Weld shops and body shops keep asking us for a one-handed air belt sander, the narrow finger kind, for welds, rust and burrs where a disc won't go. It has to take the 10 x 330 mm belts they already stock, which vary by 3 mm either way in length. It runs off a 6.2 bar line, and their hose couplings have a G1/4 male thread. I expect 8,000 a year. It has to cost us no more than about €60 to build, or we can't sell it under €200.

It gets held in one hand for long spells, so keep it under 850 g and 310 mm, without the hose. The tip should go 25 mm deep into a 20 mm gap, flat or on edge. Free belt speed should be between 15 and 25 m/s. Besides the tip, people want a backed flat stretch of at least 50 mm for edges and a slack stretch for round work. They should be able to change the belt without tools and correct it when it wanders. The working end must set anywhere over at least 90 degrees with an ordinary hex key, and stay there with 50 N sideways on the tip.

The throttle should take no more than 25 N to squeeze and must shut by itself when let go. Somebody will squeeze it with 100 N, and that mustn't bend it. If the belt snags, the motor should just stall and nothing should break. Exhaust air mustn't blow on the work, because there's grit everywhere.

**Design reasoning**

**What the belt and the hand fix**

The belt is given, so it sets the front half. With a drive pulley of 26 mm and a small idler, a 330 mm loop puts the two axes 134.5 mm apart, and the tip lies 141 mm ahead of the motor. The 310 mm limit leaves 169 mm behind the motor's axis for grip, valve and hose fitting. I use 138.

The load cases are:
- 6.2 bar inside
- 50 N sideways at the idler, which is 50 x 0.1345 = 6.7 Nm on the arm's clamp
- 50 N on the flat stretch
- 100 N on the lever
- a stalled motor, with torque peaks that I estimate at 0.6 Nm

**From air to belt**

1. **The motor lies across the front and drives the belt directly.** At 15,700 rpm a 26 mm pulley gives π x 0.026 x 15,700 / 60 = 21.4 m/s, so no gearing is needed. The alternative is a motor in line with the grip. Its 44 mm would fit the length, but it needs a bevel pair and more bearings. Its 34.5 mm bore with 3 mm walls would also make the grip 40 mm deep, where mine is 25 mm. The cost aim settles it.

2. **A five-vane motor with metering ports.** The 21.84 mm rotor runs in a 25 mm bore set 1.5 mm off centre. Two 2 mm feed ports limit the air and so the free speed. A governor would hold speed better, but it adds pieces that the cost aim doesn't allow. Rotor and cylinder are case-hardened steel, and the vanes are phenolic laminate.

3. **End play is set by choice of spacer.** The rotor has 0.04 mm at each end. The front bearing's scatter is larger than that, so the spacer comes in five grades 0.02 mm apart. That is cheaper than selected bearings.

4. **The cap clamps the motor as one stack:** rear plate, cylinder, front plate, then the front bearing's outer ring against the housing. The rear bearing floats. A 2 mm pin at 15.5 mm radius takes the reaction, 0.6 / 0.0155 = 39 N, so none of it unscrews the cap.

5. **The tyre grips without a tight belt.** The pulley carries 1.5 mm of nitrile. With 38 N of spring force, friction of 0.7 and 182 degrees of wrap, it passes about 31 N, or 31 x 0.013 = 0.40 Nm. I estimate the mean stall torque at 0.25 Nm, so a snagged belt should stop the motor.

**An arm that swings, springs and steers**

6. **The arm swivels about the motor's own axis,** so belt tension doesn't change. A pivot 20 mm ahead of the pulley would shorten the centre distance by 18 mm over 90 degrees, more than the 10 mm that the sprung tip can travel. The guard's slit ring grips the housing's 37 mm nose with one M5 screw, turned by a 4 mm key. A dog-point screw in a groove keeps the arm on when the clamp is slack. Two 2 mm pins in that groove stop the screw, and so the arm, 60 degrees either way. Without them the arm would swing a full turn, and folded right back under the handle it would hold the work in the exhaust.

7. **The tip telescopes.** An 8 mm steel bar slides in the guard's socket, with its spring inside the hollow shank. It moves 3 mm out and 7 mm in. The nominal path is 328.7 mm, so a 333 mm belt needs 2.2 mm of travel outward.

8. **A latch frees both hands for the belt.** Pressing the nose on a bench pushes the bar in 6.5 mm against 55 N, until the latch hooks the guide pin. The belt then slips off sideways. The fork's lower cheek is 10.6 mm wide, narrower than the 11.4 mm idler, so the belt passes over it.

9. **Tracking.** The idler's bracket rocks on a 2 mm pin. One screw works against a spring to tilt it, and a set screw locks it.

10. **A sprung shoe backs the flat stretch.** It is 1.5 mm steel, 10 mm wide, with 58 mm straight. When it is pressed, its front end comes to rest on the bar within about 1 mm. Without that rest, 50 N at the middle would cause 50 x 37 / 3.75 = 490 MPa, so spring temper (C45 at 45 HRC yields at about 1,200 MPa) leaves a good margin. The far run of the belt is left slack for round work.

**Throttle and exhaust inside the grip**

11. **Pressure helps shut the valve.** At 6.2 bar it pushes the stem with about 28 N, and the spring adds 9 N. The lever's tip has twice the stem's distance from the pivot, so it takes 37 / 2 = 18 to 19 N before ring friction.

12. **The lever stops on the valve's head.** With 100 N at the tip, 37 mm beyond that stop, a 16 x 1.2 mm section sees 3,700 / 3.84 = 960 MPa. Soft steel would bend, so the lever is hardened to spring temper.

13. **Exhaust leaves at the rear,** through foam and 27 vents of 1.5 mm (48 mm²), away from the work.

**Making 8,000 a year**

- Housing: A356, gravity die cast round one shell-sand core. A pressure die can't hold such a core, so the curved air passages would mean a split housing with a joint to seal. Steel would weigh nearly three times as much.
- Guard: A356, gravity die cast with 2 degrees of draft. Its slit and slots are milled, so their flanks are parallel.
- Cap: A380, pressure die cast, thread turned.
- Rotor, cylinder: turned, hardened and ground, with stock left on the running faces.
- End plates, spacer, pulley, idler, inlet, valve parts, axle, guide pin: turned from bar.
- Tension bar, nose bracket: 42CrMo4, investment cast, which forms the channel and fork.
- Lever, shoe, latch, deflector, pulley cover: stamped, each in one thickness.
- Tyre: cured on the pulley's drum. Dust flap: moulded.
- Vanes: milled from laminate. Muffler, label: die-cut. Springs: coiled with closed ends.
- Bought: belt, the shoe's facing, shielded bearings, O-rings, pins, key, screws, nut and washer.

**Assembly**

1. Press the stator pin and the arm's two stop pins into the housing.
2. Build the motor on its rotor: spacer, front plate, front bearing. Check the end play and change the spacer if needed.
3. Add vanes, cylinder, pin, rear plate and rear bearing, then slide the motor in.
4. Fit valve spring, valve and lever, then muffler, deflector and inlet.
5. Build idler, bracket and bar. Fit them to the guard with spring, guide pin, latch, shoe, facing and flap.
6. Put the arm on the nose with its keeper and clamp screws.
7. Fit key, pulley, washer and nut, holding the shaft by the hexagon socket in its rear end. Screw the pulley cover to the guard.
8. Screw on the cap, fit the belt, then test speed, leaks and tracking, and stick on the label.

**Check against the brief**

- Belt 10 x 330 ± 3 mm: met, with 0.8 mm of outward travel left at the longest.
- G1/4 coupling: met. 6.2 bar: met, the widest flat wall sees 0.5 x 0.62 x (26 / 3.5)² = 17 MPa, and A356-T6 yields at about 180.
- Length: met, 279 mm. Mass: met, 737 g by calculation.
- 20 mm gap, 25 mm deep: met, 17.1 mm across the belt and 14.7 mm across the fork.
- Belt speed: to be tested. It is 21.4 m/s at 15,700 rpm, but friction and leaks move the free speed widely, and the motor is more likely too fast than too slow. The port drill is the correction.
- Flat stretch: met, 58 mm, with the give stated above. Slack stretch: to be tested on round work, since the belt meets the guard's socket after 1.7 mm at its mouth and 3.8 mm beside the clamp. If that is too little, the socket must be narrower.
- Belt change without tools: met. Tracking: about 1.4 degrees either way, with a screwdriver, and a 1.5 mm hex key for the lock screw. Trials must show that this centres all stocked belts, or the bracket needs more tilt.
- Swivel: met, 120 degrees between the stops. The arm stays below the handle all the way.
- Holding 50 N: to be tested. I estimate that 1 Nm on the screw is enough, and set 3 Nm.
- Throttle: 18 to 20 N expected at the lever's tip, but over 25 N within 37 x 29 / 25 = 43 mm of its pivot, so missed there. A smaller valve seat must cure that. A dry ring adds a few newtons, so to be tested. It shuts by itself by design.
- 100 N squeeze: met, 960 MPa against about 1,200. Pulled outward, the lever bends from about 100 N.
- Snagged belt: to be tested, since torque peaks of 0.6 Nm may slip the tyre, which passes 0.40. If the motor then runs on, the tension spring must be stiffer.
- Exhaust off the work: met. With the arm at either stop, the idler is still 134.5 x cos 60° = 67 mm ahead of the motor's axis, and the vents blow backward from 130 mm behind it.
- €60: not costed, which must be done at 8,000 a year before release. Direct drive, no governor, graded spacers and the one-piece cored housing serve it.

Trade-offs I accept:
- Free-running air use may be 275 L/min or well above.
- There is no inlet strainer, so the line needs a filter, and there is no speed regulator.
- The tracking screw has no end stop.
- The arm swivels aluminium on aluminium.
- Releasing the latch with no belt on dents the guide slot's end slightly.

**Fingers at the pulley and the shoe**

- The hood is open on the belt-change side, where fingers could reach the running pulley and be drawn in under the belt. A 1.5 mm steel cover closes the pulley's face. It is screwed to the guard inside the belt's loop, and its 27 mm disc is smaller than the pulley's 27.7 mm flange, so the belt slips off over it and nothing has to swing aside. Pressed with 50 N at the middle, it gives less than 0.1 mm, and the shaft's end is 0.8 mm away. The belt's own edge stays bare in the 6.6 mm between belt and hood, as it does along the arm.
- A bare shoe would get hot in long flat sanding, and fingers pass it at a belt change. It is faced with 0.5 mm graphite cloth, which wears and has to be stuck on afresh. How hot it still gets is to be tested, and that test holds up the release.

design.py (build123d, millimetres) builds the pieces and their assembly, and ends with product, the parts list, where each made piece names the folder of its shop programs. Its other words: bodies: what moves as one, the first standing still; joins: how the copies of a body hold; joints: a tree, each at 0 in the pose drawn; flexible: thin and springy; stops: copies that meet at the end of a range; couples: gears, screws, belts and cables; followers: pushed along until they touch; springs: their two ends; order: each copy with the way it comes from, and how far; show: about six seconds of the product at work; stands: false if it is held, hung or bolted down; in_place: wound, tied or threaded where it sits; yearly: how many are made in a year; spec: the ratings, loads, sizes and flows of such a product; tolerances: datums, sizes and fits that matter, by piece. Part 1 of 2:

FILE: design.py
"""Air belt sander for 10 x 330 belts: a five-vane motor across the front of the handle drives a swivelling, sprung arm."""
import functools
from math import acos, atan2, copysign, cos, degrees, hypot, pi, radians, sin, sqrt, tan

from build123d import *

UP = (Align.CENTER, Align.CENTER, Align.MIN)
DOWN = (Align.CENTER, Align.CENTER, Align.MAX)
DRAFT = 2
SLIP = 0.03  # comes off a shaft that slides into its bore
TIGHT, SEAT_TIGHT, FLOAT = 0.004, 0.012, 0.006  # a bearing's ring that turns is pressed on its shaft (k5) or into its seat (N6); one that stands slides in its seat (H6)
PIN_GRIP = 0.03  # a spring pin is 0.3 or more over its hole when free
FINE = 1  # pitch of the inlet and valve threads
EDGE = 0.4  # chamfer of turned pieces
LEAD_IN = 30  # degrees, where an O-ring enters its bore
BELT_Z, SEAM_Z, MID_Z, BARREL_TOP, CAP_TOP = 14, 31, 43, 71, 75  # levels on the motor's axis

# Housing
BARREL_D, BARREL_DRAFT, BARREL_BLEND, REAR_X, REAR_ROUND = 45, 1, 4, -131, 0.8
HANDLE = [  # x, near side, far side, top, fullness of the upper half
    (REAR_X, 22.5, 19.5, 56.5, 0.9), (-125, 22.3, 20.3, 56.5, 0.9), (-117, 20.2, 20.8, 56.5, 0.85), (-85, 20, 20.2, 56.5, 0.8), (-52, 19.7, 19, 56.5, 0.65),
    (-44, 19.7, 18.8, 57.2, 0.6), (-30, 19.2, 19.2, 63.5, 0.75), (-17, 19.2, 20.5, 70, 0.85), (-3, 21.5, 21.5, 70.4, 0.85)]
HANDLE_UNDER, UNDER_FULL = 31.2, (0.75, 0.5)  # near and far side
GRIP_X, GRIP_L, GRIP_W, GRIP_FLOORS = -88, 65, 23, (55.4, 32.4)
STUD_PITCH, STUD_W, STUD_H, STUD_DRAFT = 3.7, 2.4, 0.7, 25
NOSE_D, NOSE_Z, NOSE_HOLE = 37, 21.5, 20
KEEPER_Z, KEEPER_R, KEEPER_THREAD, KEEPER_L, DOG_D, DOG_L = 26.2, 17.5, 3, 6, 2, 1.5  # ISO 4028 screw in the guard, whose dog keeps the arm on the nose
NOSE_GROOVE_D, NOSE_GROOVE_Z, NOSE_GROOVE_W = 34.6, KEEPER_Z - DOG_D / 2 - 0.1, 2.5
ARM_SWING, STOP_PIN_L, STOP_PIN_R = 60, 4, 18.2  # degrees either way, until the keeper's dog meets a pin in the groove; the pins end below the nose's surface
MOTOR_D, STEP_D, STEP_Z, SHOULDER_Z, SPIGOT_D, SPIGOT_ROOM = 34.5, 33.5, 50.7, 32.1, 27, 27.3  # the step lets the cylinder's ring pass the feed window
CAP_THREAD, CAP_PITCH, CAP_TAP_Z, CAP_MOUTH, CAP_SEAL_D, CAP_SEAL_Z = 36, 1.5, 60.5, 37.1, 36.5, 68.4  # M36 x 1.5, tapped two pitches past the cap's end
INLET_Y, INLET_THREAD, INLET_TAP, INLET_DRILL = -7.5, 18, 11, 14  # M18 x 1, set in thread sealant
RECESS, RECESS_PLAY = 1.5, 0.3
FLOOR_X = REAR_X + RECESS
MUFFLER_D, MUFFLER_FLAT, MUFFLER_T = 18, 3.6, 8
SUPPLY = [  # cored rooms, by x, y, z, wide, high
    (FLOOR_X, INLET_Y, MID_Z, 15, 15), (-69, INLET_Y, MID_Z, 15, 15), (-58, -0.2, MID_Z, 5, 9), (-48.5, -0.2, MID_Z, 5, 6)]
FEED = [(-48.5, -10.5, MID_Z, 5, 6), (-41, -10.5, MID_Z, 5, 9), (-35, -10.4, 45.5, 9.8, 20), (-24, -10.4, 48.5, 9.8, 26), (-12, -10.4, 48.5, 9.8, 26)]
EXHAUST = [(FLOOR_X + MUFFLER_T, 9.8, 43.3, 11.6, 15), (-65, 9.6, 43.8, 12, 16), (-56, 12.4, 44.3, 6.4, 14.5), (-41, 12.4, 44.5, 6.4, 15),
           (-35, 6.7, 46, 17.4, 21), (-24, 6.7, 49, 17.4, 27), (-10, 7, 49, 18, 27)]
FEED_WINDOW, EXHAUST_WINDOW, BORE_WALL_D = (-9.8, 54.2, 8, 5), (6.5, 41.5, 16.6, 8), 41.5  # y, z, wide and high, through the wall round the motor
LUG_H, LUG_FRONT, LUG_ROOT, LUG_STOP, LUG_CORNER, LUG_ROUND, LUG_BLEND = 19.2, 10.6, 14, 2.1, 1.1, 0.8, 0.8
LUG_NOSE = 4.5  # radius round the lever's pin, 1.5 times its diameter; under the lever

# Cap, inlet and deflector
CAP_ROOT_D, CAP_TEETH, TOOTH_W, CAP_TURN, CAP_GAP, CAP_CROWN = 42, 18, 4, 12, 0.3, 0.7
CAP_HOLLOW, CAP_WALL, CAP_RING, CAP_GROOVE_D, CAP_GROOVE_W = 29.5, 3, (33, 1.9), 33.5, 2.65
LABEL_D, LABEL_T = 31, 0.2
INLET_D, INLET_FLATS, INLET_HEAD, NICKS, NICK_DEPTH = 21.8, 19, 7.5, (3.6, 5.5), 0.7
INLET_COLLAR, INLET_COLLAR_L, INLET_NECK, INLET_NECK_L, INLET_SHANK, INLET_RELIEF = 20, 1.2, 18, 1, 10, 2
PORT_D, PORT_PITCH, PORT_CORE, PORT_L = 13.16, 1.337, 11.8, 12  # G1/4 to ISO 228
PLATE_L, PLATE_W, PLATE_T, PLATE_HOLE = 35.6, 20.6, 1, 18.2
VENT_D, VENT_PITCH, VENT_ROWS, VENT_Y = 1.5, 2.55, (3, 4, 4, 5, 4, 4, 3), 4.6

# Throttle
PIVOT, LEVER_TURN, PIN_D, PIN_HOLE, LEVER_PIN_L = (-19.4, -23.1), -38, 3, 3.2, 22
LEVER_T, LEVER_W, LEVER_SPAN, LEVER_WEB, EAR_W, EAR_BEND = 1.2, 16, 22, 6.3, 7.2, 1.8
WEB_L, TIP_ROUND = 7.4, 1.5
BLADE = [(49, 4.5, 49)]
HEEL = [(-55, 1.8, 1.2), (180, 1.8, 2.3)]  # the curl is as tight as the steel bends
VALVE_X, VALVE_Y, SPOT_D, VALVE_HEX, VALVE_HEAD = -48.5, -19.2, 18, 15, 4.4
VALVE_THREAD, VALVE_TAP, VALVE_CORE, VALVE_STEP = 12, 8, 11, 12.1  # M12 x 1; the foot ring passes thread and feed window unsqueezed
VALVE_BORE, VALVE_REAM, VALVE_DRILL, VALVE_DEPTH = 10.5, 17, 10.3, 25.5
VALVE_MOUTH, VALVE_SEAL_D, VALVE_SEAL_L, HEAD_RING, HEAD_GROOVE = 13.1, 12.5, 2.15, (10, 1.5), 10.1
WAIST_D, WAIST_FROM, WAIST_TO, CROSS_HOLE, VALVE_L, VALVE_SEAT = 9, 6.5, 12, 3, 15.5, 0.3
FOOT_RING, FOOT_GROOVE, FOOT_GROOVE_W = (8.5, 1.2), 8.6, 1.6
STEM_D, STEM_TIP, STEM_WAIST, STEM_HEAD, STEM_HEAD_L, STEM_PILOT = 7, 0.8, 3.5, 9, 1.3, 5
STEM_RING, STEM_GROOVE, STEM_GROOVE_W, SEAT_RING, SEAT_NECK, SEAT_COLLAR = (6.8, 1.2), 9.1, 1.6, (5, 2), 5.1, 6.5

# Motor
FRONT_BEARING, REAR_BEARING, IDLER_BEARING = (8, 24, 8, 13.2), (7, 19, 6, 10.8), (4, 9, 4, 5.6)  # 628ZZ, 607ZZ, 684ZZ: bore, outside, width, inner ring
END_PLAY, TIP_GAP, ECCENTRIC = 0.04, 0.08, 1.5  # the spacer is the shim: of its grades, 0.02 apart, the one is fitted that centres the rotor
CYLINDER_Z, CYLINDER_L, CYLINDER_BORE, CYLINDER_GROOVE, CYLINDER_LEAD = 35, 24, 25, 30.6, 0.6
EXHAUST_GROOVE, FEED_GROOVE = (2.5, 11), (16.5, 22)  # all round the cylinder
CYLINDER_RING, RING_GROOVE, RING_GROOVE_D = (30.5, 1.5), (12.2, 14.2), 31.1  # seals the feed from the exhaust
FEED_PORT_D, FEED_PORTS, EXHAUST_PORT_D, EXHAUST_PORTS = 2, (45, 90), 6, (220, 255, 290)  # degrees after the line where rotor and bore meet; the feed ports meter the air, and so set the free speed
MOTOR_TURN = 226  # the exhaust ports face the exhaust window
DOWEL_D, DOWEL_L, DOWEL_R, DOWEL_HOLE, DOWEL_DEPTH = 2, 10, 13.2, 2.2, 7
STATOR_PIN_L, STATOR_PIN_R, NOTCH_W, NOTCH_L = 16, 15.5, 2.5, 3  # a pin in the housing keys front plate and cylinder by a notch in each
FRONT_FLANGE, REAR_FLANGE, REAR_WEB, REAR_BOSS, BEARING_RELIEF = 2.5, 4.5, 3, 24, 0.5
REAR_FLOAT = 0.3  # the rear bearing, pressed flush with the shaft's end, stands clear of its seat's floor
BEARING_PROUD = 0.5  # the cap clamps the motor on the front bearing's outer ring, and holds that ring both ways
START_W, START_DEPTH, START_R, START_ARC = 2.5, 1, 6, (50, 135)  # groove that leads air under the vanes
SPACER_BORE, SPACER_D, SPACER_L, SPACER_ROOM = 8.02, 11, 3, 11.1  # the close gap round the spacer keeps the air under the vanes
VANES, VANE_L, VANE_T, VANE_H, VANE_END, SLOT_W, SLOT_ROOT = 5, 23.88, 1.5, 6.2, 5.5, 1.65, 4.5
KEY_W, KEY_L, KEY_SINK, KEY_Z = 2, 6, 1.2, 19.8  # DIN 6885 A
SHAFT_THREAD, SHAFT_END, SHAFT_RELIEF_D, SHAFT_RELIEF_L = 6, 7.2, 4.6, 2
HOLD_HEX, HOLD_DEPTH, HOLD_DRILL, HOLD_DRILL_L = 4, 4, 4.1, 5.5  # socket in the shaft's rear end: a 4 mm key holds it while the pulley nut is turned
REAR_Z = CYLINDER_Z + CYLINDER_L
REAR_BEARING_Z = REAR_Z + REAR_WEB + REAR_FLOAT
CAP_Z = REAR_Z + REAR_FLANGE
ROTOR_D, ROTOR_L, ROTOR_Z = CYLINDER_BORE - 2 * (ECCENTRIC + TIP_GAP), CYLINDER_L - 2 * END_PLAY, CYLINDER_Z + END_PLAY
BEARING_Z = ROTOR_Z - SPACER_L - FRONT_BEARING[2]

# Belt and pulleys
BELT_W, BELT_T, IDLER_X, IDLER_D, IDLER_CROWN = 10, 0.6, 134.5, 11.4, 0.1
PULLEY_D, PULLEY_FLANGE, FLANGE_T, PULLEY_W, PULLEY_HUB, HUB_NOSE = 26, 27.7, 1, 10.6, 16, 12.5
DRUM_D, TYRE_CROWN = 23, 0.15  # a rubber tyre on the drum grips the belt
NUT_RECESS, NUT_Z, WASHER_T, NUT_H = 17, 15, 1.6, 5.2

# Guard
GUARD_PARTING, RING_D, HOOD_BORE, HOOD_Z, HOOD_END, HOOD_FRONT = 20, 47.5, 40.4, 7, 264, 18
SOCKET_FROM, SOCKET_TO, SOCKET_W, SOCKET_UNDER, SOCKET_TOP, SOCKET_FLOOR = 14.5, 72, 14.8, 7.5, 21, 24
CLAMP_FRONT, CLAMP_TOP, CLAMP_ROUND, CLAMP_BLEND, CLAMP_X, CLAMP_Z, CLAMP_L = 34, 29, 1, 4, 28, 24.5, 25
CLAMP_SEAT, CLAMP_SEAT_FROM, CLAMP_THREAD, CLAMP_HOLE, SLIT_Y, SLIT_W = 22.5, 23, 5, 5.5, 9, 1.5  # the free ear's flank runs into the ring on a tangent
CLAMP_PITCH, CLAMP_SLACK = 0.8, 180  # half a turn frees the arm
FLAP_X, FLAP_ROOT, FLAP_BOSS, FLAP_TIP, FLAP_T = -10, -23, 7, -45.5, 1.5
BEAD_Y, BEAD_D, BEAD_HOLE, BEAD_LEAD, FLAP_SLOT = -19.8, 3.3, 3, 0.6, 2.2  # the flap's bead slides into a keyhole from the hood's open side
SHOE_SEAT, SHOE_SEAT_TO, SHOE_SCREW_X, SHOE_HOLE, SHOE_T, SHOE_PLAY = -6.5, 38, 18.5, 4.3, 1.5, 0.1
SHOE_TAB, SHOE_THREAD, SHOE_SEAT_FROM, SHOE_SEAT_ROUND = 9, 4, 10, 3.5
SHOE = [(-45, 2.5, 4.7), (45, 2.5, 58), (14, 8, 20)]
FACING_T, FACING_TAIL = 0.5, 8  # the facing runs on down the shoe's front slope, so that the belt doesn't meet its edge
COVER_D, COVER_T, COVER_W, COVER_FROM, COVER_TO, COVER_TOP = 27, 1.5, 22, 15.5, 28.8, 6.4  # inside the belt's loop and smaller than the pulley's flange: the belt slips off over it
COVER_SCREW_X, COVER_THREAD, COVER_TAP, COVER_HOLE = 19, 3, 4.5, 3.4
PEG_X, PEG_D, PEG_H, PEG_HOLE = 25, 3, 1.2, 3.4  # cast on the guard, it keeps the cover from turning

# Tension bar and latch
BAR_D, BAR_END, BAR_X, BAR_FRONT, BAR_W, BAR_H = 8, 32, 84, 124, 11.2, 10
CHANNEL_X, CHANNEL_W, CHANNEL_FLOOR, RIB_X, RIB_W, RIB_H = 94, 7.3, 12, 88.5, 3, 2.3
NEST_D, NEST_X, SPRING_X = 5.8, 59.5, 23.3  # the spring lies in the hollow shank, and stands in the socket's drill point
RETRACT, TAKE_UP, GUIDE_X, GUIDE_D, GUIDE_SLOT = 7, 3, 63, 4, 4.1
GUIDE_Z, GUIDE_SEAT_Z, GUIDE_THREAD_L = 3.5, BELT_Z, 3.6  # the guide pin stands like a dowel in the shank's reamed hole, and its thread only keeps it there
LATCH_X, LATCH_Z, LATCH_T, LATCH_SLOT, LATCH_HOLE, LATCH_SWING = 47.5, 4, 2, 2.5, 2.2, 13.2
CHEEK_FROM, CHEEK_TO, CHEEK_W, CHEEK_Z = 37.5, 51.5, 10.4, 0.8
LATCH_SPRING_X, LATCH_POCKET, LATCH_POCKET_Z, LATCH_SEAT_Z = 41, 3.7, 9, 3
LATCH = [  # x, z, corner radius from the pivot: pad, spring seat, rest, throat, hook and ramp
    (-17, -4, 1), (-10, -4, 2), (-6, -3.4, 2), (13.4, -3.4, 1), (14.2, -1.2, 0.5), (11, 1.9, 0.3), (11, -0.9, 0.3), (5.8, -0.9, 0.5), (5.4, 3.5, 0.6),
    (-1, 3.5, 2.5), (-4.2, -1, 0.5), (-9, -1, 1), (-12, -0.3, 1), (-17, -0.3, 0.5)]

# Nose
TRACK_X, LOCK_X, TRACK_THREAD, TRACK_PITCH, TRACK_TURN = 100, 112, 3, 0.5, 300
ROCK_X, ROCK_Z, ROCK_PIN_D, ROCK_PIN_L, ROCK_HOLE = 117.5, 15.9, 2, 12, 2.1  # the pin lies 1.5 diameters from the bracket's underside and from the bar's top
TAIL_X, TAIL_W, TAIL_UNDER, TAIL_STEP, BRACKET_UNDER, BRACKET_TOP = 95.5, 6.8, 17.3, 105, 12.8, 20.7
FORK_X, FORK_W, FORK_THROAT, CHEEK_T, FORK_GAP = 125, 10.6, 127.7, 2.5, 10.8
TRACK_HOLE, LOCK_SINK = 3.4, 3.6
TRACK_BOSS, TRACK_BOSS_H = 7, 1  # under the bar
TRACK_POCKET, TRACK_HEAD, TRACK_HEAD_H, TRACK_PROUD, TRACK_L = 8.6, 5.5, 1.65, 0.2, 12
AXLE_HEAD, AXLE_HEAD_L, AXLE_HOLE, AXLE_SINK, AXLE_SLOT, AXLE_SLOT_DEPTH = 5.47, 1.6, 5.5, 6.5, 1, 0.8
AXLE_D, END_THREAD, END_PITCH, RELIEF_D, RELIEF_L = 3.99, 3, 0.5, 2.3, 0.9  # axle and guide pin end in the same M3 thread
IDLER_L, IDLER_SHOULDER, IDLER_PLAY, FORK_BOSS_H = BELT_W, 8, 0.1, 0.4  # the inner rings slide on the axle, with this play at each end
IDLER_Z = BELT_Z - IDLER_L / 2
FORK_BOSS_Z = IDLER_Z - IDLER_PLAY
FORK_UNDER = FORK_BOSS_Z - FORK_BOSS_H - CHEEK_T

# Where the valve's parts lie, measured outward from its seat in the housing
STEM_TOP = 7.5
SEAT_RING_Z = -VALVE_L - 0.65
STEM_UNDER = SEAT_RING_Z - SEAT_RING[1] / 2 - STEM_HEAD_L
STEM_RING_Z = 2.2
LEVER_FREE, LEVER_SWING, VALVE_LIFT = 3.8, 6, 2.8  # let go, the lever can lift clear of the stem before its heel stops it

SPRINGS = {  # wire, outside, active coils, free and fitted length
    "Valve spring": (0.6, 7, 3.5, 13.3, VALVE_DEPTH + STEM_UNDER),
    "Tension spring": (0.9, 5.6, 25, 51, NEST_X - SPRING_X),
    "Latch spring": (0.4, 3.5, 5, 8, LATCH_POCKET_Z - LATCH_SEAT_Z),
    "Tracking spring": (1, 8.2, 1.5, 7, TAIL_UNDER - CHANNEL_FLOOR)}

LEVER_AT = Location((*PIVOT, MID_Z), (0, 0, LEVER_TURN))
VALVE_AT = Location((VALVE_X, VALVE_Y, MID_Z), (90, 0, 0))
STATOR_PIN_AT = Rot(0, 0, MOTOR_TURN) * Pos(-STATOR_PIN_R, 0, NOSE_Z)
STOP_TURN = ARM_SWING + degrees(atan2(DOG_D / 2, KEEPER_R) + atan2((DOWEL_D + PIN_GRIP) / 2, KEEPER_R))  # from the keeper to a stop pin
STOP_ANGLES = [90 - STOP_TURN, 90 + STOP_TURN]
STOP_PINS_AT = [Rot(0, 0, a) * Pos(STOP_PIN_R, 0, KEEPER_Z) * Rot(0, 90, 0) * Rot(0, 0, 90) for a in STOP_ANGLES]  # their slots face away from the dog


def polar(radius, angle):
    return radius * cos(radians(angle)), radius * sin(radians(angle))


def across(x, y=0, z=MID_Z):
    """A plane across the handle, facing forward."""
    return Plane((x, y, z), (0, 1, 0), (1, 0, 0))


def facing(x, y, z, side=-1):
    """A plane that faces the near (-1) or the far (1) side."""
    return Plane((x, y, z), (1, 0, 0), (0, side, 0))


def chamfered(outline):
    """Corners (diameter, z) of a turned outline; a third number chamfers that corner."""
    corners = []
    for k, (d, z, *size) in enumerate(outline):
        for other in (outline[k - 1], outline[(k + 1) % len(outline)]) if size else ():
            share = size[0] / hypot((other[0] - d) / 2, other[1] - z)
            corners.append((d + (other[0] - d) * share, z + (other[1] - z) * share))
        corners += [] if size else [(d, z)]
    return corners


def groove(d, floor, start, end):
    return [(d, start), (floor, start), (floor, end), (d, end)]


def lead_in(wide, narrow, z):
    return [(wide, z), (narrow, z - (wide - narrow) / 2 / tan(radians(LEAD_IN)))]


def half_section(outline):
    return Plane.XZ * Face(Wire.make_polygon([(d / 2, z) for d, z in chamfered(outline)]))


def drilled(d, depth):
    """A hole along z that ends in the drill's point."""
    with BuildPart(mode=Mode.PRIVATE) as hole:
        revolve(half_section([(0, 0), (d, 0), (d, depth), (0, depth + 0.3 * d)]), Axis.Z)
    return hole.part


def drafted(outline, parting, *levels, angle=DRAFT):
    """An outline on the die's parting, tapered to each level."""
    prisms = [(Solid.extrude(outline.moved(Pos(0, 0, parting)), (0, 0, z - parting)), Plane((0, 0, parting), z_dir=(0, 0, z - parting))) for z in levels]
    return [prism.draft(prism.faces().filter_by(Plane.XY, reverse=True), plane, angle) for prism, plane in prisms]


def strip_path(start, heading, bends, t):
    """The middle line of a bent strip, and the centre of each bend."""
    edges, centres, at = [], [], Vector(start)
    for angle, radius, straight in bends:
        centres.append(at + Vector(polar(radius + t / 2, heading + copysign(90, angle))))
        middle, end = (centres[-1] + (at - centres[-1]).rotate(Axis.Z, a) for a in (angle / 2, angle))
        heading += angle
        edges += [Edge.make_three_point_arc(at, middle, end), Edge.make_line(end, at := end + Vector(polar(straight, heading)))]
    return edges, centres


def strip_section(edges, t):
    sides = lambda e, u: [e @ u + (e % u).rotate(Axis.Z, a) * t / 2 for a in (90, -90)]
    faces = []
    for edge in edges:
        (a, b), (c, d), (e, f) = (sides(edge, u) for u in (0, 0.5, 1))
        long = [Edge.make_line(a, e), Edge.make_line(f, b)] if edge.geom_type == GeomType.LINE else [Edge.make_three_point_arc(a, c, e), Edge.make_three_point_arc(f, d, b)]
        faces.append(Face(Wire([long[0], Edge.make_line(e, f), long[1], Edge.make_line(b, a)])))
    return faces

def between(rows, x):
    """The row at x, on curves that pass through the given rows without overshoot."""
    rates = [[(v - u) / (b[0] - a[0]) for u, v in zip(a, b)] for a, b in zip(rows, rows[1:])]
    slopes = [rates[0], *([2 * p * q / (p + q) if p * q > 0 else 0 for p, q in zip(a, b)] for a, b in zip(rates, rates[1:])), rates[-1]]
    k = max(i for i, row in enumerate(rows[:-1]) if row[0] <= x)
    h = rows[k + 1][0] - rows[k][0]
    t = (x - rows[k][0]) / h
    return [(1 + 2 * t) * (1 - t) ** 2 * a + t * (1 - t) ** 2 * h * p + t * t * (3 - 2 * t) * b + t * t * (t - 1) * h * q
            for a, b, p, q in zip(rows[k], rows[k + 1], slopes[k], slopes[k + 1])]


def handle_section(x, inset=0):
    """Four full quarters that lean in from the die's parting by the draft."""
    quarters, (_, near, far, top, full) = [], between(HANDLE, x)
    for z, shares in ((top - inset, (full, full)), (HANDLE_UNDER + inset, UNDER_FULL)):
        for y, share in zip((inset - near, far - inset), shares):
            side, crown = Vector(x, y, MID_Z), Vector(x, 0, z)
            corner = Vector(x, y - copysign((z - MID_Z) * tan(radians(DRAFT)), y), z)
            quarters.append(Edge.make_bezier(side, side + (corner - side) * share, corner, crown + (corner - crown) * share, crown))
    return Wire(quarters)


def passage(rows):
    """A cored room along the handle."""
    with BuildPart(mode=Mode.PRIVATE) as core:
        for x, y, z, wide, high in rows:
            with BuildSketch(across(x, y, z)):
                RectangleRounded(wide, high, 0.42 * min(wide, high))
        loft(ruled=True)
    return core.part


def muffler_outline():
    with BuildSketch(mode=Mode.PRIVATE) as outline:
        with Locations(((PLATE_L - PLATE_W) / 2, 0)):
            Circle(MUFFLER_D / 2)
        split(bisect_by=Plane.YZ.offset(MUFFLER_FLAT))
        fillet(outline.vertices().group_by(Axis.X)[0], 0.8)
    return outline.sketch


@functools.cache
def air_rooms():
    """Supply to the valve, feed to the motor, and exhaust to the muffler's seat. They hollow the handle's neck."""
    with BuildPart() as rooms:
        add([passage(rows) for rows in (SUPPLY, FEED, EXHAUST)])
        Cylinder(BORE_WALL_D / 2, BARREL_TOP, align=UP, mode=Mode.SUBTRACT)
        add([passage([(-BARREL_D / 2, *window), (0, *window)]) for window in (FEED_WINDOW, EXHAUST_WINDOW)])
        extrude(across(FLOOR_X) * muffler_outline(), MUFFLER_T)
    return rooms.part

def grip_panels():
    """What the die sinks into the handle's top and underside: an oblong field, less its chequer of studs."""
    with BuildPart() as panel:
        with BuildSketch():
            SlotOverall(GRIP_L, GRIP_W)
        extrude(amount=2, taper=-STUD_DRAFT)
        with BuildSketch():
            inside = lambda p: hypot(max(abs(p.X) - (GRIP_L - GRIP_W) / 2, 0), p.Y) < GRIP_W / 2
            with Locations([p for p in GridLocations(STUD_PITCH, STUD_PITCH, 18, 7).local_locations if inside(p.position)]):
                Rectangle(STUD_W, STUD_W, rotation=45)
        extrude(amount=STUD_H, taper=STUD_DRAFT, mode=Mode.SUBTRACT)
    return [Pos(GRIP_X, 0, z) * Rot(turn, 0, 0) * panel.part for z, turn in zip(GRIP_FLOORS, (0, 180))]


@functools.cache
def housing_shell():
    """Handle, barrel and lever lug, blended into each other."""
    with BuildSketch() as lug:
        Polygon((-LUG_NOSE, LUG_ROOT), (-LUG_NOSE, 0), (0, -LUG_STOP), (LUG_FRONT, -LUG_STOP), (LUG_FRONT, LUG_ROOT), align=None)
        Circle(LUG_NOSE)
        fillet(lug.vertices().filter_by(lambda v: v.Y < -1), LUG_CORNER)
    with BuildPart() as boss:
        add(drafted(lug.face(), 0, LUG_H / 2, -LUG_H / 2, angle=1.5))
        fillet(boss.faces().filter_by(Plane.XY).edges(), LUG_ROUND)
    with BuildPart() as shell:
        start = REAR_X + REAR_ROUND
        add(Solid.make_loft([handle_section(start + (HANDLE[-1][0] - start) * k / 40) for k in range(41)]))
        add(Solid.make_loft([handle_section(start - along, REAR_ROUND - out) for along, out in (polar(REAR_ROUND, a) for a in (0, 45, 90))]))
        barrel = lambda z: BARREL_D + 2 * (BARREL_TOP - MID_Z - abs(z - MID_Z)) * tan(radians(BARREL_DRAFT))
        revolve(half_section([(0, SEAM_Z), *((barrel(z), z) for z in (SEAM_Z, MID_Z, BARREL_TOP)), (0, BARREL_TOP)]), Axis.Z)
        fillet(shell.edges(Select.NEW), BARREL_BLEND)
        add(LEVER_AT * boss.part)
        fillet(shell.edges(Select.NEW), LUG_BLEND)
    return shell.part


MOTOR_SEAT = [(0, BARREL_TOP), *lead_in(CAP_MOUTH, CAP_SEAL_D, BARREL_TOP), (CAP_SEAL_D, CAP_SEAL_Z), (CAP_THREAD, CAP_SEAL_Z), (CAP_THREAD, CAP_TAP_Z),
              (MOTOR_D, CAP_TAP_Z), *lead_in(MOTOR_D, STEP_D, STEP_Z), (STEP_D, SHOULDER_Z), (SPIGOT_ROOM, SHOULDER_Z), (SPIGOT_ROOM, BEARING_Z),
              (NOSE_HOLE, BEARING_Z), (NOSE_HOLE, NOSE_Z), (0, NOSE_Z)]
VALVE_ROOM = [(0, 3), (SPOT_D, 3), (SPOT_D, 0), *lead_in(VALVE_MOUTH, VALVE_SEAL_D, 0), (VALVE_SEAL_D, -VALVE_SEAL_L), (VALVE_THREAD, -VALVE_SEAL_L),
              (VALVE_THREAD, -VALVE_TAP), (VALVE_CORE, -VALVE_TAP), *lead_in(VALVE_CORE, VALVE_BORE, -VALVE_STEP), (VALVE_BORE, -VALVE_REAM),
              (VALVE_DRILL, -VALVE_REAM), (VALVE_DRILL, -VALVE_DEPTH), (0, -VALVE_DEPTH)]


def make_housing():
    with BuildPart() as housing:
        add(housing_shell())
        revolve(half_section([(0, NOSE_Z), (NOSE_D - SLIP, NOSE_Z, EDGE), *groove(NOSE_D - SLIP, NOSE_GROOVE_D, NOSE_GROOVE_Z, NOSE_GROOVE_Z + NOSE_GROOVE_W),
                              (NOSE_D - SLIP, SEAM_Z), (0, SEAM_Z)]), Axis.Z)
        with BuildSketch(across(REAR_X)):
            SlotOverall(PLATE_L + 2 * RECESS_PLAY, PLATE_W + 2 * RECESS_PLAY)
        extrude(amount=RECESS, mode=Mode.SUBTRACT)
        add(air_rooms(), mode=Mode.SUBTRACT)
        revolve(half_section(MOTOR_SEAT), Axis.Z, mode=Mode.SUBTRACT)
        with Locations(across(FLOOR_X, INLET_Y)):
            Cylinder(INLET_THREAD / 2, INLET_TAP, align=UP, mode=Mode.SUBTRACT)
            Cylinder((INLET_THREAD - FINE) / 2, INLET_DRILL, align=UP, mode=Mode.SUBTRACT)
        revolve(VALVE_AT * half_section(VALVE_ROOM), Axis.Z.located(VALVE_AT), mode=Mode.SUBTRACT)
        with Locations(STATOR_PIN_AT):
            Cylinder(DOWEL_D / 2, SHOULDER_Z - NOSE_Z, align=UP, mode=Mode.SUBTRACT)
        with Locations(STOP_PINS_AT):
            Cylinder(DOWEL_D / 2, STOP_PIN_L, align=DOWN, mode=Mode.SUBTRACT)
        with Locations(LEVER_AT):
            Cylinder(PIN_D / 2, LUG_H, mode=Mode.SUBTRACT)
        add(grip_panels(), mode=Mode.SUBTRACT)
    return housing.part


CAP_RIM = BARREL_TOP + CAP_GAP - CAP_Z
CAP_H = CAP_TOP - CAP_Z


def cap_head():
    """The toothed rim with its crown and the label's recess."""
    with BuildSketch() as rim:
        Circle(BARREL_D / 2)
        gap = CAP_ROOT_D * sin(pi / CAP_TEETH) - TOOTH_W
        with PolarLocations(CAP_ROOT_D / 2, CAP_TEETH, 180 / CAP_TEETH):
            Polygon((0, -gap / 2), (2, -gap / 2 - 0.5), (2, gap / 2 + 0.5), (0, gap / 2), align=None, mode=Mode.SUBTRACT)
    with BuildPart() as head:
        add(drafted(rim.face(), CAP_RIM, CAP_H, angle=3))
        revolve(half_section([(0, 0), (BARREL_D + 1, 0), (BARREL_D + 1, CAP_H - CAP_CROWN), (LABEL_D + 2, CAP_H), (LABEL_D + 0.6, CAP_H),
                              (LABEL_D + 0.4, CAP_H - LABEL_T), (0, CAP_H - LABEL_T)]), Axis.Z, mode=Mode.INTERSECT)
    return head.part


CAP_SPIGOT = [(CAP_HOLLOW, 0), (CAP_THREAD, 0, 1), (CAP_THREAD, CAP_RIM - CAP_GROOVE_W), (CAP_GROOVE_D, CAP_RIM - CAP_GROOVE_W), (CAP_GROOVE_D, CAP_RIM), (CAP_THREAD, CAP_RIM)]
CAP_INSIDE = [(0, CAP_H - CAP_WALL), (CAP_HOLLOW - 1, CAP_H - CAP_WALL, 1), (CAP_HOLLOW, 0), (0, 0)]


def make_cap():
    with BuildPart() as cap:
        add(cap_head())
        revolve(half_section([*CAP_SPIGOT[:-1], (0, CAP_RIM), (0, 0)]), Axis.Z)
        revolve(half_section(CAP_INSIDE), Axis.Z, mode=Mode.SUBTRACT)
    return cap.part


def make_label():
    with BuildPart() as label:
        Cylinder(LABEL_D / 2, LABEL_T, align=UP)
    return label.part


INLET_NECK_Z = INLET_COLLAR_L + INLET_NECK_L
NICK_FLANK = NICK_DEPTH * tan(radians(30))
INLET_OUTSIDE = [(PORT_CORE, -INLET_SHANK), (INLET_THREAD, -INLET_SHANK, 0.7), *groove(INLET_THREAD, INLET_THREAD - 1.5, -INLET_RELIEF, 0)[:3], (INLET_COLLAR, 0),
                 *groove(INLET_COLLAR, INLET_NECK, INLET_COLLAR_L, INLET_NECK_Z)[:3], (INLET_D, INLET_NECK_Z, EDGE)]
INLET_CROWN = [(INLET_D, INLET_HEAD - 0.9), (INLET_FLATS - 0.4, INLET_HEAD), (PORT_D + 2 * EDGE, INLET_HEAD)]


def make_inlet():
    nicks = [corner for z in NICKS for corner in ((INLET_D, z - NICK_FLANK), (INLET_D - 2 * NICK_DEPTH, z), (INLET_D, z + NICK_FLANK))]
    with BuildPart() as inlet:
        revolve(half_section([*INLET_OUTSIDE, *nicks, *INLET_CROWN, (PORT_D, INLET_HEAD - EDGE), (PORT_D, INLET_HEAD - PORT_L), (PORT_CORE, INLET_HEAD - PORT_L)]), Axis.Z)
        with Locations((0, 0, INLET_NECK_Z)), PolarLocations(INLET_FLATS / 2, 6):
            Box(3, INLET_D, INLET_HEAD, align=(Align.MIN, Align.CENTER, Align.MIN), mode=Mode.SUBTRACT)
    return inlet.part


VENTS = [(VENT_Y + k * VENT_PITCH, (row - len(VENT_ROWS) // 2) * VENT_PITCH) for row, count in enumerate(VENT_ROWS) for k in range(count)]


def make_deflector():
    with BuildPart() as deflector:
        with BuildSketch():
            SlotOverall(PLATE_L, PLATE_W)
            with Locations((INLET_Y, 0)):
                Circle(PLATE_HOLE / 2, mode=Mode.SUBTRACT)
            with Locations(VENTS):
                Circle(VENT_D / 2, mode=Mode.SUBTRACT)
        extrude(amount=PLATE_T)
    return deflector.part


def make_muffler():
    with BuildPart() as muffler:
        extrude(muffler_outline(), MUFFLER_T)
    return muffler.part


def make_lever():
    web = LEVER_T / 2 - LEVER_WEB
    with BuildPart() as lever:
        path = [Edge.make_line((-WEB_L / 2, web), (WEB_L / 2, web)), *strip_path((-WEB_L / 2, web), 180, BLADE, LEVER_T)[0], *strip_path((WEB_L / 2, web), 0, HEEL, LEVER_T)[0]]
        for face in strip_section(path, LEVER_T):
            extrude(face, LEVER_W / 2, both=True)
        fillet(lever.faces().sort_by(Axis.X)[0].edges().sort_by(SortBy.LENGTH)[:2], TIP_ROUND)
        with BuildPart(mode=Mode.PRIVATE) as ear:
            for face in strip_section(strip_path((web, LEVER_W / 2), 90, [(-90, EAR_BEND, LEVER_WEB + EAR_W)], LEVER_T)[0], LEVER_T):
                extrude(Plane.YZ * face, EAR_W / 2, both=True)
            with BuildSketch():
                SlotCenterPoint((0, -LEVER_WEB), (0, 0), EAR_W)
                Circle(PIN_HOLE / 2, mode=Mode.SUBTRACT)
            extrude(amount=LEVER_SPAN, mode=Mode.INTERSECT)
        add([ear.part, ear.part.mirror(Plane.XY)])
    return lever.part


FOOT_D, FOOT_RING_Z, CROSS_Z, HEX_CHAMFER = VALVE_BORE - 0.05, (-WAIST_TO - VALVE_L) / 2, -(WAIST_FROM + WAIST_TO) / 2, 0.9
VALVE_OUTSIDE = [(STEM_D, -VALVE_L), (FOOT_D, -VALVE_L, 0.3), *groove(FOOT_D, FOOT_GROOVE, FOOT_RING_Z - FOOT_GROOVE_W / 2, FOOT_RING_Z + FOOT_GROOVE_W / 2),
                 *groove(FOOT_D, WAIST_D, -WAIST_TO, -WAIST_FROM)[:3], (VALVE_THREAD, -WAIST_FROM, 0.5), *groove(VALVE_THREAD, HEAD_GROOVE, -VALVE_SEAL_L, 0)[:3], (VALVE_HEX + 3, 0)]
VALVE_CROWN = [(VALVE_HEX + 3, VALVE_HEAD - HEX_CHAMFER), (VALVE_HEX - 0.2, VALVE_HEAD), (STEM_D, VALVE_HEAD)]
VALVE_INSIDE = [(STEM_D, VALVE_HEAD, EDGE), *groove(STEM_D, STEM_GROOVE, STEM_RING_Z + STEM_GROOVE_W / 2, STEM_RING_Z - STEM_GROOVE_W / 2), (STEM_D, -VALVE_L, VALVE_SEAT)]


def make_valve_body():
    with BuildPart() as body:
        with BuildSketch():
            RegularPolygon(VALVE_HEX / 2, 6, major_radius=False)
        extrude(amount=VALVE_L, both=True)
        revolve(half_section([*VALVE_OUTSIDE[1:], *VALVE_CROWN[:2], *VALVE_INSIDE]), Axis.Z, mode=Mode.INTERSECT)
        with Locations([Pos(0, 0, CROSS_Z) * Rot(turn) for turn in ((90, 0, 0), (0, 90, 0))]):
            Cylinder(CROSS_HOLE / 2, VALVE_THREAD, mode=Mode.SUBTRACT)
    return body.part


SHANK_D, SHANK_END, HEAD_Z = STEM_D - 0.05, -4, STEM_UNDER + STEM_HEAD_L
COLLAR_Z = HEAD_Z + SEAT_RING[1] + 1
STEM = [(0, STEM_TOP), (SHANK_D, STEM_TOP, STEM_TIP), *groove(SHANK_D, STEM_WAIST, SHANK_END, COLLAR_Z)[:3], (SEAT_COLLAR, COLLAR_Z),
        *groove(SEAT_COLLAR, SEAT_NECK, HEAD_Z + SEAT_RING[1], HEAD_Z)[:3],
        (STEM_HEAD, HEAD_Z), (STEM_HEAD, STEM_UNDER), (STEM_PILOT, STEM_UNDER), (STEM_PILOT, STEM_UNDER - 2, EDGE), (0, STEM_UNDER - 2)]


def make_valve_stem():
    with BuildPart() as stem:
        revolve(half_section(STEM), Axis.Z)
    return stem.part


SHAFT_SHOULDER, SHAFT_TOP, SHAFT_TIP = NUT_Z + 0.5 - ROTOR_Z, REAR_BEARING_Z + REAR_BEARING[2] - ROTOR_Z, SHAFT_END - ROTOR_Z
SHAFT_STUD = [(0, SHAFT_TIP), (SHAFT_THREAD, SHAFT_TIP, 0.7), *groove(SHAFT_THREAD, SHAFT_RELIEF_D, SHAFT_SHOULDER - SHAFT_RELIEF_L, SHAFT_SHOULDER)[:3]]

KEY_SEAT = Plane((0, FRONT_BEARING[0] / 2 - KEY_SINK, KEY_Z - ROTOR_Z), (0, 0, 1), (0, 1, 0))
PULLEY_SEAT, FRONT_JOURNAL, REAR_JOURNAL, JOURNAL_Z = FRONT_BEARING[0] - 0.02, FRONT_BEARING[0] + TIGHT, REAR_BEARING[0] + TIGHT, BEARING_Z - ROTOR_Z
SHAFT = [(PULLEY_SEAT, SHAFT_SHOULDER, EDGE), (PULLEY_SEAT, JOURNAL_Z), (FRONT_JOURNAL, JOURNAL_Z + 0.2), (FRONT_JOURNAL, 0), (ROTOR_D, 0), (ROTOR_D, ROTOR_L),
         (REAR_JOURNAL, ROTOR_L), (REAR_JOURNAL, SHAFT_TOP, EDGE)]


def make_rotor():
    with BuildPart() as rotor:
        revolve(half_section([*SHAFT_STUD, *SHAFT, (0, SHAFT_TOP)]), Axis.Z)
        with PolarLocations(SLOT_ROOT, VANES):
            Box(ROTOR_D, SLOT_W, ROTOR_L, align=(Align.MIN, Align.CENTER, Align.MIN), mode=Mode.SUBTRACT)
        with BuildSketch(KEY_SEAT):
            SlotOverall(KEY_L, KEY_W)
        extrude(amount=KEY_W, mode=Mode.SUBTRACT)
        add(Plane((0, 0, SHAFT_TOP), z_dir=(0, 0, -1)) * drilled(HOLD_DRILL, HOLD_DRILL_L), mode=Mode.SUBTRACT)
        with BuildSketch(Plane.XY.offset(SHAFT_TOP)):
            RegularPolygon(HOLD_HEX / 2 + SLIP, 6, major_radius=False)
        extrude(amount=-HOLD_DEPTH, mode=Mode.SUBTRACT)
    return rotor.part


def make_vane():
    with BuildPart() as vane:
        with BuildSketch():
            with BuildLine():
                Polyline((-VANE_L / 2, -VANE_END), (-VANE_L / 2, 0), (VANE_L / 2, 0), (VANE_L / 2, -VANE_END))
                ThreePointArc((VANE_L / 2, -VANE_END), (0, -VANE_H), (-VANE_L / 2, -VANE_END))
            make_face()
        extrude(amount=VANE_T / 2, both=True)
    return vane.part


PORTS = [(FEED_PORT_D, 180 - a, sum(FEED_GROOVE) / 2) for a in FEED_PORTS] + [(EXHAUST_PORT_D, 180 - a, sum(EXHAUST_GROOVE) / 2) for a in EXHAUST_PORTS]

def cylinder_grooves(low, high):
    """Exhaust, ring and feed grooves, from the lower lands to the upper one."""
    return [*groove(low, CYLINDER_GROOVE, *EXHAUST_GROOVE), *groove(low, RING_GROOVE_D, *RING_GROOVE), *groove(low, CYLINDER_GROOVE, *FEED_GROOVE)[:3], (high, FEED_GROOVE[1])]


def key_notch(length):
    """Takes the stator pin, in the rim of the cylinder and of the front plate."""
    with BuildPart(mode=Mode.PRIVATE) as notch:
        with BuildSketch():
            SlotCenterPoint((-STEP_D / 2, 0), (-STATOR_PIN_R, 0), NOTCH_W)
        extrude(amount=length)
    return notch.part


def make_cylinder():
    low, high = STEP_D - SLIP, MOTOR_D - SLIP
    with BuildPart() as cylinder:
        revolve(half_section([(0, 0), (low, 0, CYLINDER_LEAD), *cylinder_grooves(low, high), (high, CYLINDER_L, CYLINDER_LEAD), (0, CYLINDER_L)]), Axis.Z)
        with Locations((ECCENTRIC, 0)):
            Cylinder(CYLINDER_BORE / 2, CYLINDER_L, align=UP, mode=Mode.SUBTRACT)
        for d, angle, z in PORTS:
            with Locations(Pos(0, 0, z) * Rot(0, 0, angle) * Rot(0, 90, 0)):
                Cylinder(d / 2, MOTOR_D, align=UP, mode=Mode.SUBTRACT)
        with Locations((-DOWEL_R, 0, CYLINDER_L)):
            Cylinder(DOWEL_D / 2, DOWEL_DEPTH + 1, align=DOWN, mode=Mode.SUBTRACT)
        add(key_notch(NOTCH_L), mode=Mode.SUBTRACT)
    return cylinder.part


def plate_outline(bore, flange, boss, web, bearing, hole, proud=0):
    """An end plate from its running face: flange, boss, and a bearing seat whose floor touches the outer ring only."""
    top, seat, relief = web + bearing[2] - proud, bearing[1] + FLOAT, bearing[1] - 3
    outside = [(hole, 0), (bore - SLIP, 0, EDGE), (bore - SLIP, flange, EDGE), (boss, flange), (boss, top, 0.3)]
    return outside + [(seat, top, 0.3), (seat, web), (relief, web), (relief, web - BEARING_RELIEF), (hole, web - BEARING_RELIEF)]


FRONT_PLATE = plate_outline(STEP_D, FRONT_FLANGE, SPIGOT_D, SPACER_L - END_PLAY, FRONT_BEARING, SPACER_ROOM, BEARING_PROUD)
REAR_PLATE = plate_outline(MOTOR_D, REAR_FLANGE, REAR_BOSS, REAR_WEB, REAR_BEARING, REAR_BEARING[0] + 1)
START_PATH = [polar(r, 180 - a) for r, a in ((ROTOR_D / 2, START_ARC[0]), (START_R, START_ARC[0]), (START_R, sum(START_ARC) / 2), (START_R, START_ARC[1]))]


def make_front_plate():
    with BuildPart() as plate:
        revolve(half_section(FRONT_PLATE), Axis.Z)
        add(key_notch(FRONT_FLANGE), mode=Mode.SUBTRACT)
    return plate.part

def make_rear_plate():
    with BuildPart() as plate:
        revolve(half_section(REAR_PLATE), Axis.Z)
        with Locations((-DOWEL_R, 0)):
            Cylinder(DOWEL_HOLE / 2, REAR_FLANGE, align=UP, mode=Mode.SUBTRACT)
        with BuildSketch():
            SlotArc(Edge.make_line(*START_PATH[:2]), START_W)
            SlotArc(Edge.make_three_point_arc(*START_PATH[1:]), START_W)
        extrude(amount=START_DEPTH, mode=Mode.SUBTRACT)
    return plate.part


def make_spacer():
    with BuildPart() as spacer:
        revolve(half_section([(SPACER_BORE, 0, 0.3), (SPACER_D, 0), (SPACER_D, SPACER_L), (SPACER_BORE, SPACER_L, 0.3)]), Axis.Z)
    return spacer.part


PULLEY_TOP, PULLEY_BORE = BEARING_Z - BELT_Z, FRONT_BEARING[0]
FLANGE_Z = PULLEY_W / 2 + FLANGE_T
PULLEY_RIM = [(NUT_RECESS, -FLANGE_Z), (PULLEY_FLANGE, -FLANGE_Z, 0.3), *groove(PULLEY_FLANGE, DRUM_D, -PULLEY_W / 2, PULLEY_W / 2), (PULLEY_FLANGE, FLANGE_Z)]
PULLEY_BOSS = [(PULLEY_BORE, PULLEY_TOP), (HUB_NOSE, PULLEY_TOP), (HUB_NOSE, PULLEY_TOP - 0.5), (PULLEY_HUB, PULLEY_TOP - 1.5), (PULLEY_HUB, FLANGE_Z), (PULLEY_FLANGE, FLANGE_Z, 0.3)]
PULLEY_INSIDE = [(NUT_RECESS, -FLANGE_Z, EDGE), (NUT_RECESS, NUT_Z - BELT_Z), (PULLEY_BORE, NUT_Z - BELT_Z), (PULLEY_BORE, PULLEY_TOP, 0.3)]
KEYWAY_TO = FRONT_BEARING[0] / 2 + 1


def make_drive_pulley():
    with BuildPart() as pulley:
        revolve(half_section([*PULLEY_INSIDE, *PULLEY_BOSS[1:], *PULLEY_RIM[-2:0:-1]]), Axis.Z)
        Box(KEYWAY_TO, KEY_W, PULLEY_TOP, align=(Align.MIN, Align.CENTER, Align.MIN), mode=Mode.SUBTRACT)
    return pulley.part


def make_drive_tyre():
    drum, rim, h = DRUM_D / 2, PULLEY_D / 2 - TYRE_CROWN, PULLEY_W / 2
    with BuildPart() as tyre:
        with BuildSketch(Plane.XZ):
            with BuildLine():
                Polyline((rim, -h), (drum, -h), (drum, h), (rim, h))
                ThreePointArc((rim, h), (PULLEY_D / 2, 0), (rim, -h))
            make_face()
        revolve(axis=Axis.Z)
    return tyre.part


@functools.cache
def guard_shell():
    """Clamp ring and lug above the die's parting; hood, socket and latch cheeks below it."""
    half = SOCKET_W / 2
    with BuildSketch() as lug:
        Polygon((14, -16), (26, -half), (CLAMP_FRONT, -half), (CLAMP_FRONT, RING_D / 2), (0, RING_D / 2), align=None)
        Circle(RING_D / 2)
        fillet(lug.vertices().filter_by(lambda v: v.X == 26), 8)
        fillet(lug.vertices().filter_by(lambda v: v.X == CLAMP_FRONT), 2 * CLAMP_ROUND)
    with BuildSketch() as hood:
        Circle(RING_D / 2)
        Circle(HOOD_BORE / 2, mode=Mode.SUBTRACT)
        Polygon((0, 0), (0, RING_D), (-RING_D, RING_D), (-RING_D, -RING_D), polar(RING_D, HOOD_END), align=None, mode=Mode.INTERSECT)
        with Locations((0, HOOD_BORE / 2)):
            Rectangle(HOOD_FRONT, (RING_D - HOOD_BORE) / 2, align=Align.MIN)
    with BuildSketch() as boss:
        with Locations((FLAP_X, BEAD_Y)):
            RectangleRounded(FLAP_BOSS, 2 * (BEAD_Y - FLAP_ROOT), 2)
    with BuildPart() as shell:
        with Locations((0, 0, GUARD_PARTING)):
            Cone(RING_D / 2, RING_D / 2 - (SEAM_Z - GUARD_PARTING) * tan(radians(DRAFT)), SEAM_Z - GUARD_PARTING, align=UP)
        with BuildPart() as clamp:
            add(drafted(lug.face(), GUARD_PARTING, CLAMP_TOP))
            fillet(clamp.faces().sort_by(Axis.Z)[-1].edges(), CLAMP_ROUND)
        add(drafted(hood.face(), GUARD_PARTING, HOOD_Z))
        add(drafted(boss.face(), GUARD_PARTING, HOOD_Z))
        with BuildPart() as socket:
            add(drafted(Pos((SOCKET_FROM + SOCKET_TO) / 2, 0) * Face.make_rect(SOCKET_TO - SOCKET_FROM, SOCKET_W), GUARD_PARTING, SOCKET_UNDER, SOCKET_TOP))
            long = socket.edges().filter_by(Axis.X).group_by(Axis.Z)
            fillet(long[0] + long[-1], 0.9)
        with BuildPart():
            add(drafted(Pos(CLAMP_FRONT, 0) * Face.make_rect(2 * CLAMP_BLEND, SOCKET_W - 4 * CLAMP_ROUND), SOCKET_TOP, SOCKET_TOP + CLAMP_BLEND))
            with Locations(facing(CLAMP_FRONT + CLAMP_BLEND - 0.2, 0, SOCKET_TOP + CLAMP_BLEND - 0.05)):
                Cylinder(CLAMP_BLEND, SOCKET_W, mode=Mode.SUBTRACT)
        add(drafted(Pos((CHEEK_FROM + CHEEK_TO) / 2, 0) * Face.make_rect(CHEEK_TO - CHEEK_FROM, CHEEK_W), SOCKET_UNDER, CHEEK_Z))
        add(drafted(Pos((COVER_FROM + COVER_TO) / 2, 0) * Face.make_rect(COVER_TO - COVER_FROM, CHEEK_W), SOCKET_UNDER, COVER_TOP))
        with Locations((PEG_X, 0, COVER_TOP)):
            Cone(PEG_D / 2 - 0.05, PEG_D / 2, PEG_H, align=DOWN)
    return shell.part


GUIDE_ENDS = (GUIDE_X - RETRACT + (GUIDE_SLOT - GUIDE_D) / 2, GUIDE_X + TAKE_UP)
FLAP_TOP = BELT_Z + BELT_W / 2


def make_guard():
    with BuildPart() as guard:
        add(guard_shell())
        with Locations((0, 0, GUARD_PARTING)):
            Cylinder(NOSE_D / 2, SEAM_Z, align=UP, mode=Mode.SUBTRACT)
        with Locations((0, SLIT_Y, GUARD_PARTING)):
            Box(CLAMP_FRONT + 1, SLIT_W, SEAM_Z, align=(Align.MIN, Align.CENTER, Align.MIN), mode=Mode.SUBTRACT)
        with Locations((CLAMP_SEAT_FROM, CLAMP_SEAT, GUARD_PARTING)):
            Box(CLAMP_FRONT, 2, SEAM_Z, align=Align.MIN, mode=Mode.SUBTRACT)
        with Locations(facing(CLAMP_X, CLAMP_SEAT, CLAMP_Z, 1)):
            Cylinder(CLAMP_HOLE / 2, CLAMP_SEAT - SLIT_Y, align=DOWN, mode=Mode.SUBTRACT)
            Cylinder(CLAMP_THREAD / 2, 2 * CLAMP_SEAT, align=DOWN, mode=Mode.SUBTRACT)
        add(Plane((SOCKET_TO + 1, 0, BELT_Z), z_dir=(-1, 0, 0)) * drilled(BAR_D, SOCKET_TO + 1 - SOCKET_FLOOR), mode=Mode.SUBTRACT)
        with BuildSketch(facing(SHOE_SEAT_TO, SHOE_SEAT, BELT_Z)):
            RectangleRounded(SHOE_SEAT_TO - SHOE_SEAT_FROM, BELT_W + 2 * SHOE_PLAY, SHOE_SEAT_ROUND, align=(Align.MAX, Align.CENTER))
        extrude(amount=3, mode=Mode.SUBTRACT)
        with Locations(facing(SHOE_SCREW_X, 0, BELT_Z)):
            Cylinder(SHOE_THREAD / 2, SOCKET_W + 1, mode=Mode.SUBTRACT)
        with Locations(facing(0, NOSE_D / 2 - 1, KEEPER_Z, 1)):
            Cylinder(KEEPER_THREAD / 2, RING_D / 2, align=UP, mode=Mode.SUBTRACT)
        add(Pos(FLAP_X, BEAD_Y, HOOD_Z) * drilled(BEAD_HOLE, FLAP_TOP - HOOD_Z), mode=Mode.SUBTRACT)
        with BuildSketch(facing(FLAP_X, FLAP_ROOT + FLAP_SLOT, HOOD_Z)):
            SlotCenterPoint((0, 0), (0, FLAP_TOP - HOOD_Z), FLAP_T)
        extrude(amount=FLAP_SLOT + 1, mode=Mode.SUBTRACT)
        with BuildSketch(Plane.XY.offset(SOCKET_UNDER)):
            with Locations((sum(GUIDE_ENDS) / 2, 0)):
                SlotCenterToCenter(GUIDE_ENDS[1] - GUIDE_ENDS[0], GUIDE_SLOT)
        extrude(amount=BELT_Z - SOCKET_UNDER, mode=Mode.SUBTRACT)
        with Locations((LATCH_X, 0, SOCKET_UNDER)):
            Box(2 * (CHEEK_TO - CHEEK_FROM), LATCH_SLOT, SOCKET_UNDER, align=DOWN, mode=Mode.SUBTRACT)
        with Locations((LATCH_SPRING_X, 0, 0)):
            Cylinder(LATCH_POCKET / 2, LATCH_POCKET_Z, align=UP, mode=Mode.SUBTRACT)
        with Locations(facing(LATCH_X, 0, LATCH_Z)):
            Cylinder(DOWEL_D / 2, SOCKET_W, mode=Mode.SUBTRACT)
        with Locations((COVER_SCREW_X, 0, COVER_TOP)):
            Cylinder(COVER_THREAD / 2, COVER_TAP, align=UP, mode=Mode.SUBTRACT)
    return guard.part


def make_dust_flap():
    with BuildPart() as flap:
        Cylinder(BEAD_D / 2, BELT_W)
        chamfer(flap.edges().filter_by(GeomType.CIRCLE), BEAD_LEAD)
        Box(BEAD_Y - FLAP_TIP, FLAP_T, BELT_W, align=(Align.MIN, Align.CENTER, Align.CENTER))
    return flap.part


SHOE_START = (SOCKET_FROM + SHOE_TAB, SHOE_SEAT - SHOE_T / 2)


def make_shoe():
    with BuildPart() as shoe:
        path = [Edge.make_line((SOCKET_FROM, SHOE_START[1]), SHOE_START), *strip_path(SHOE_START, 0, SHOE, SHOE_T)[0]]
        for face in strip_section(path, SHOE_T):
            extrude(face, BELT_W / 2, both=True)
        fillet(shoe.faces().sort_by(Axis.X)[-1].edges().sort_by(SortBy.LENGTH)[:2], TIP_ROUND)
        with Locations(facing(SHOE_SCREW_X, SHOE_START[1], 0)):
            Cylinder(SHOE_HOLE / 2, SHOE_T, mode=Mode.SUBTRACT)
    return shoe.part
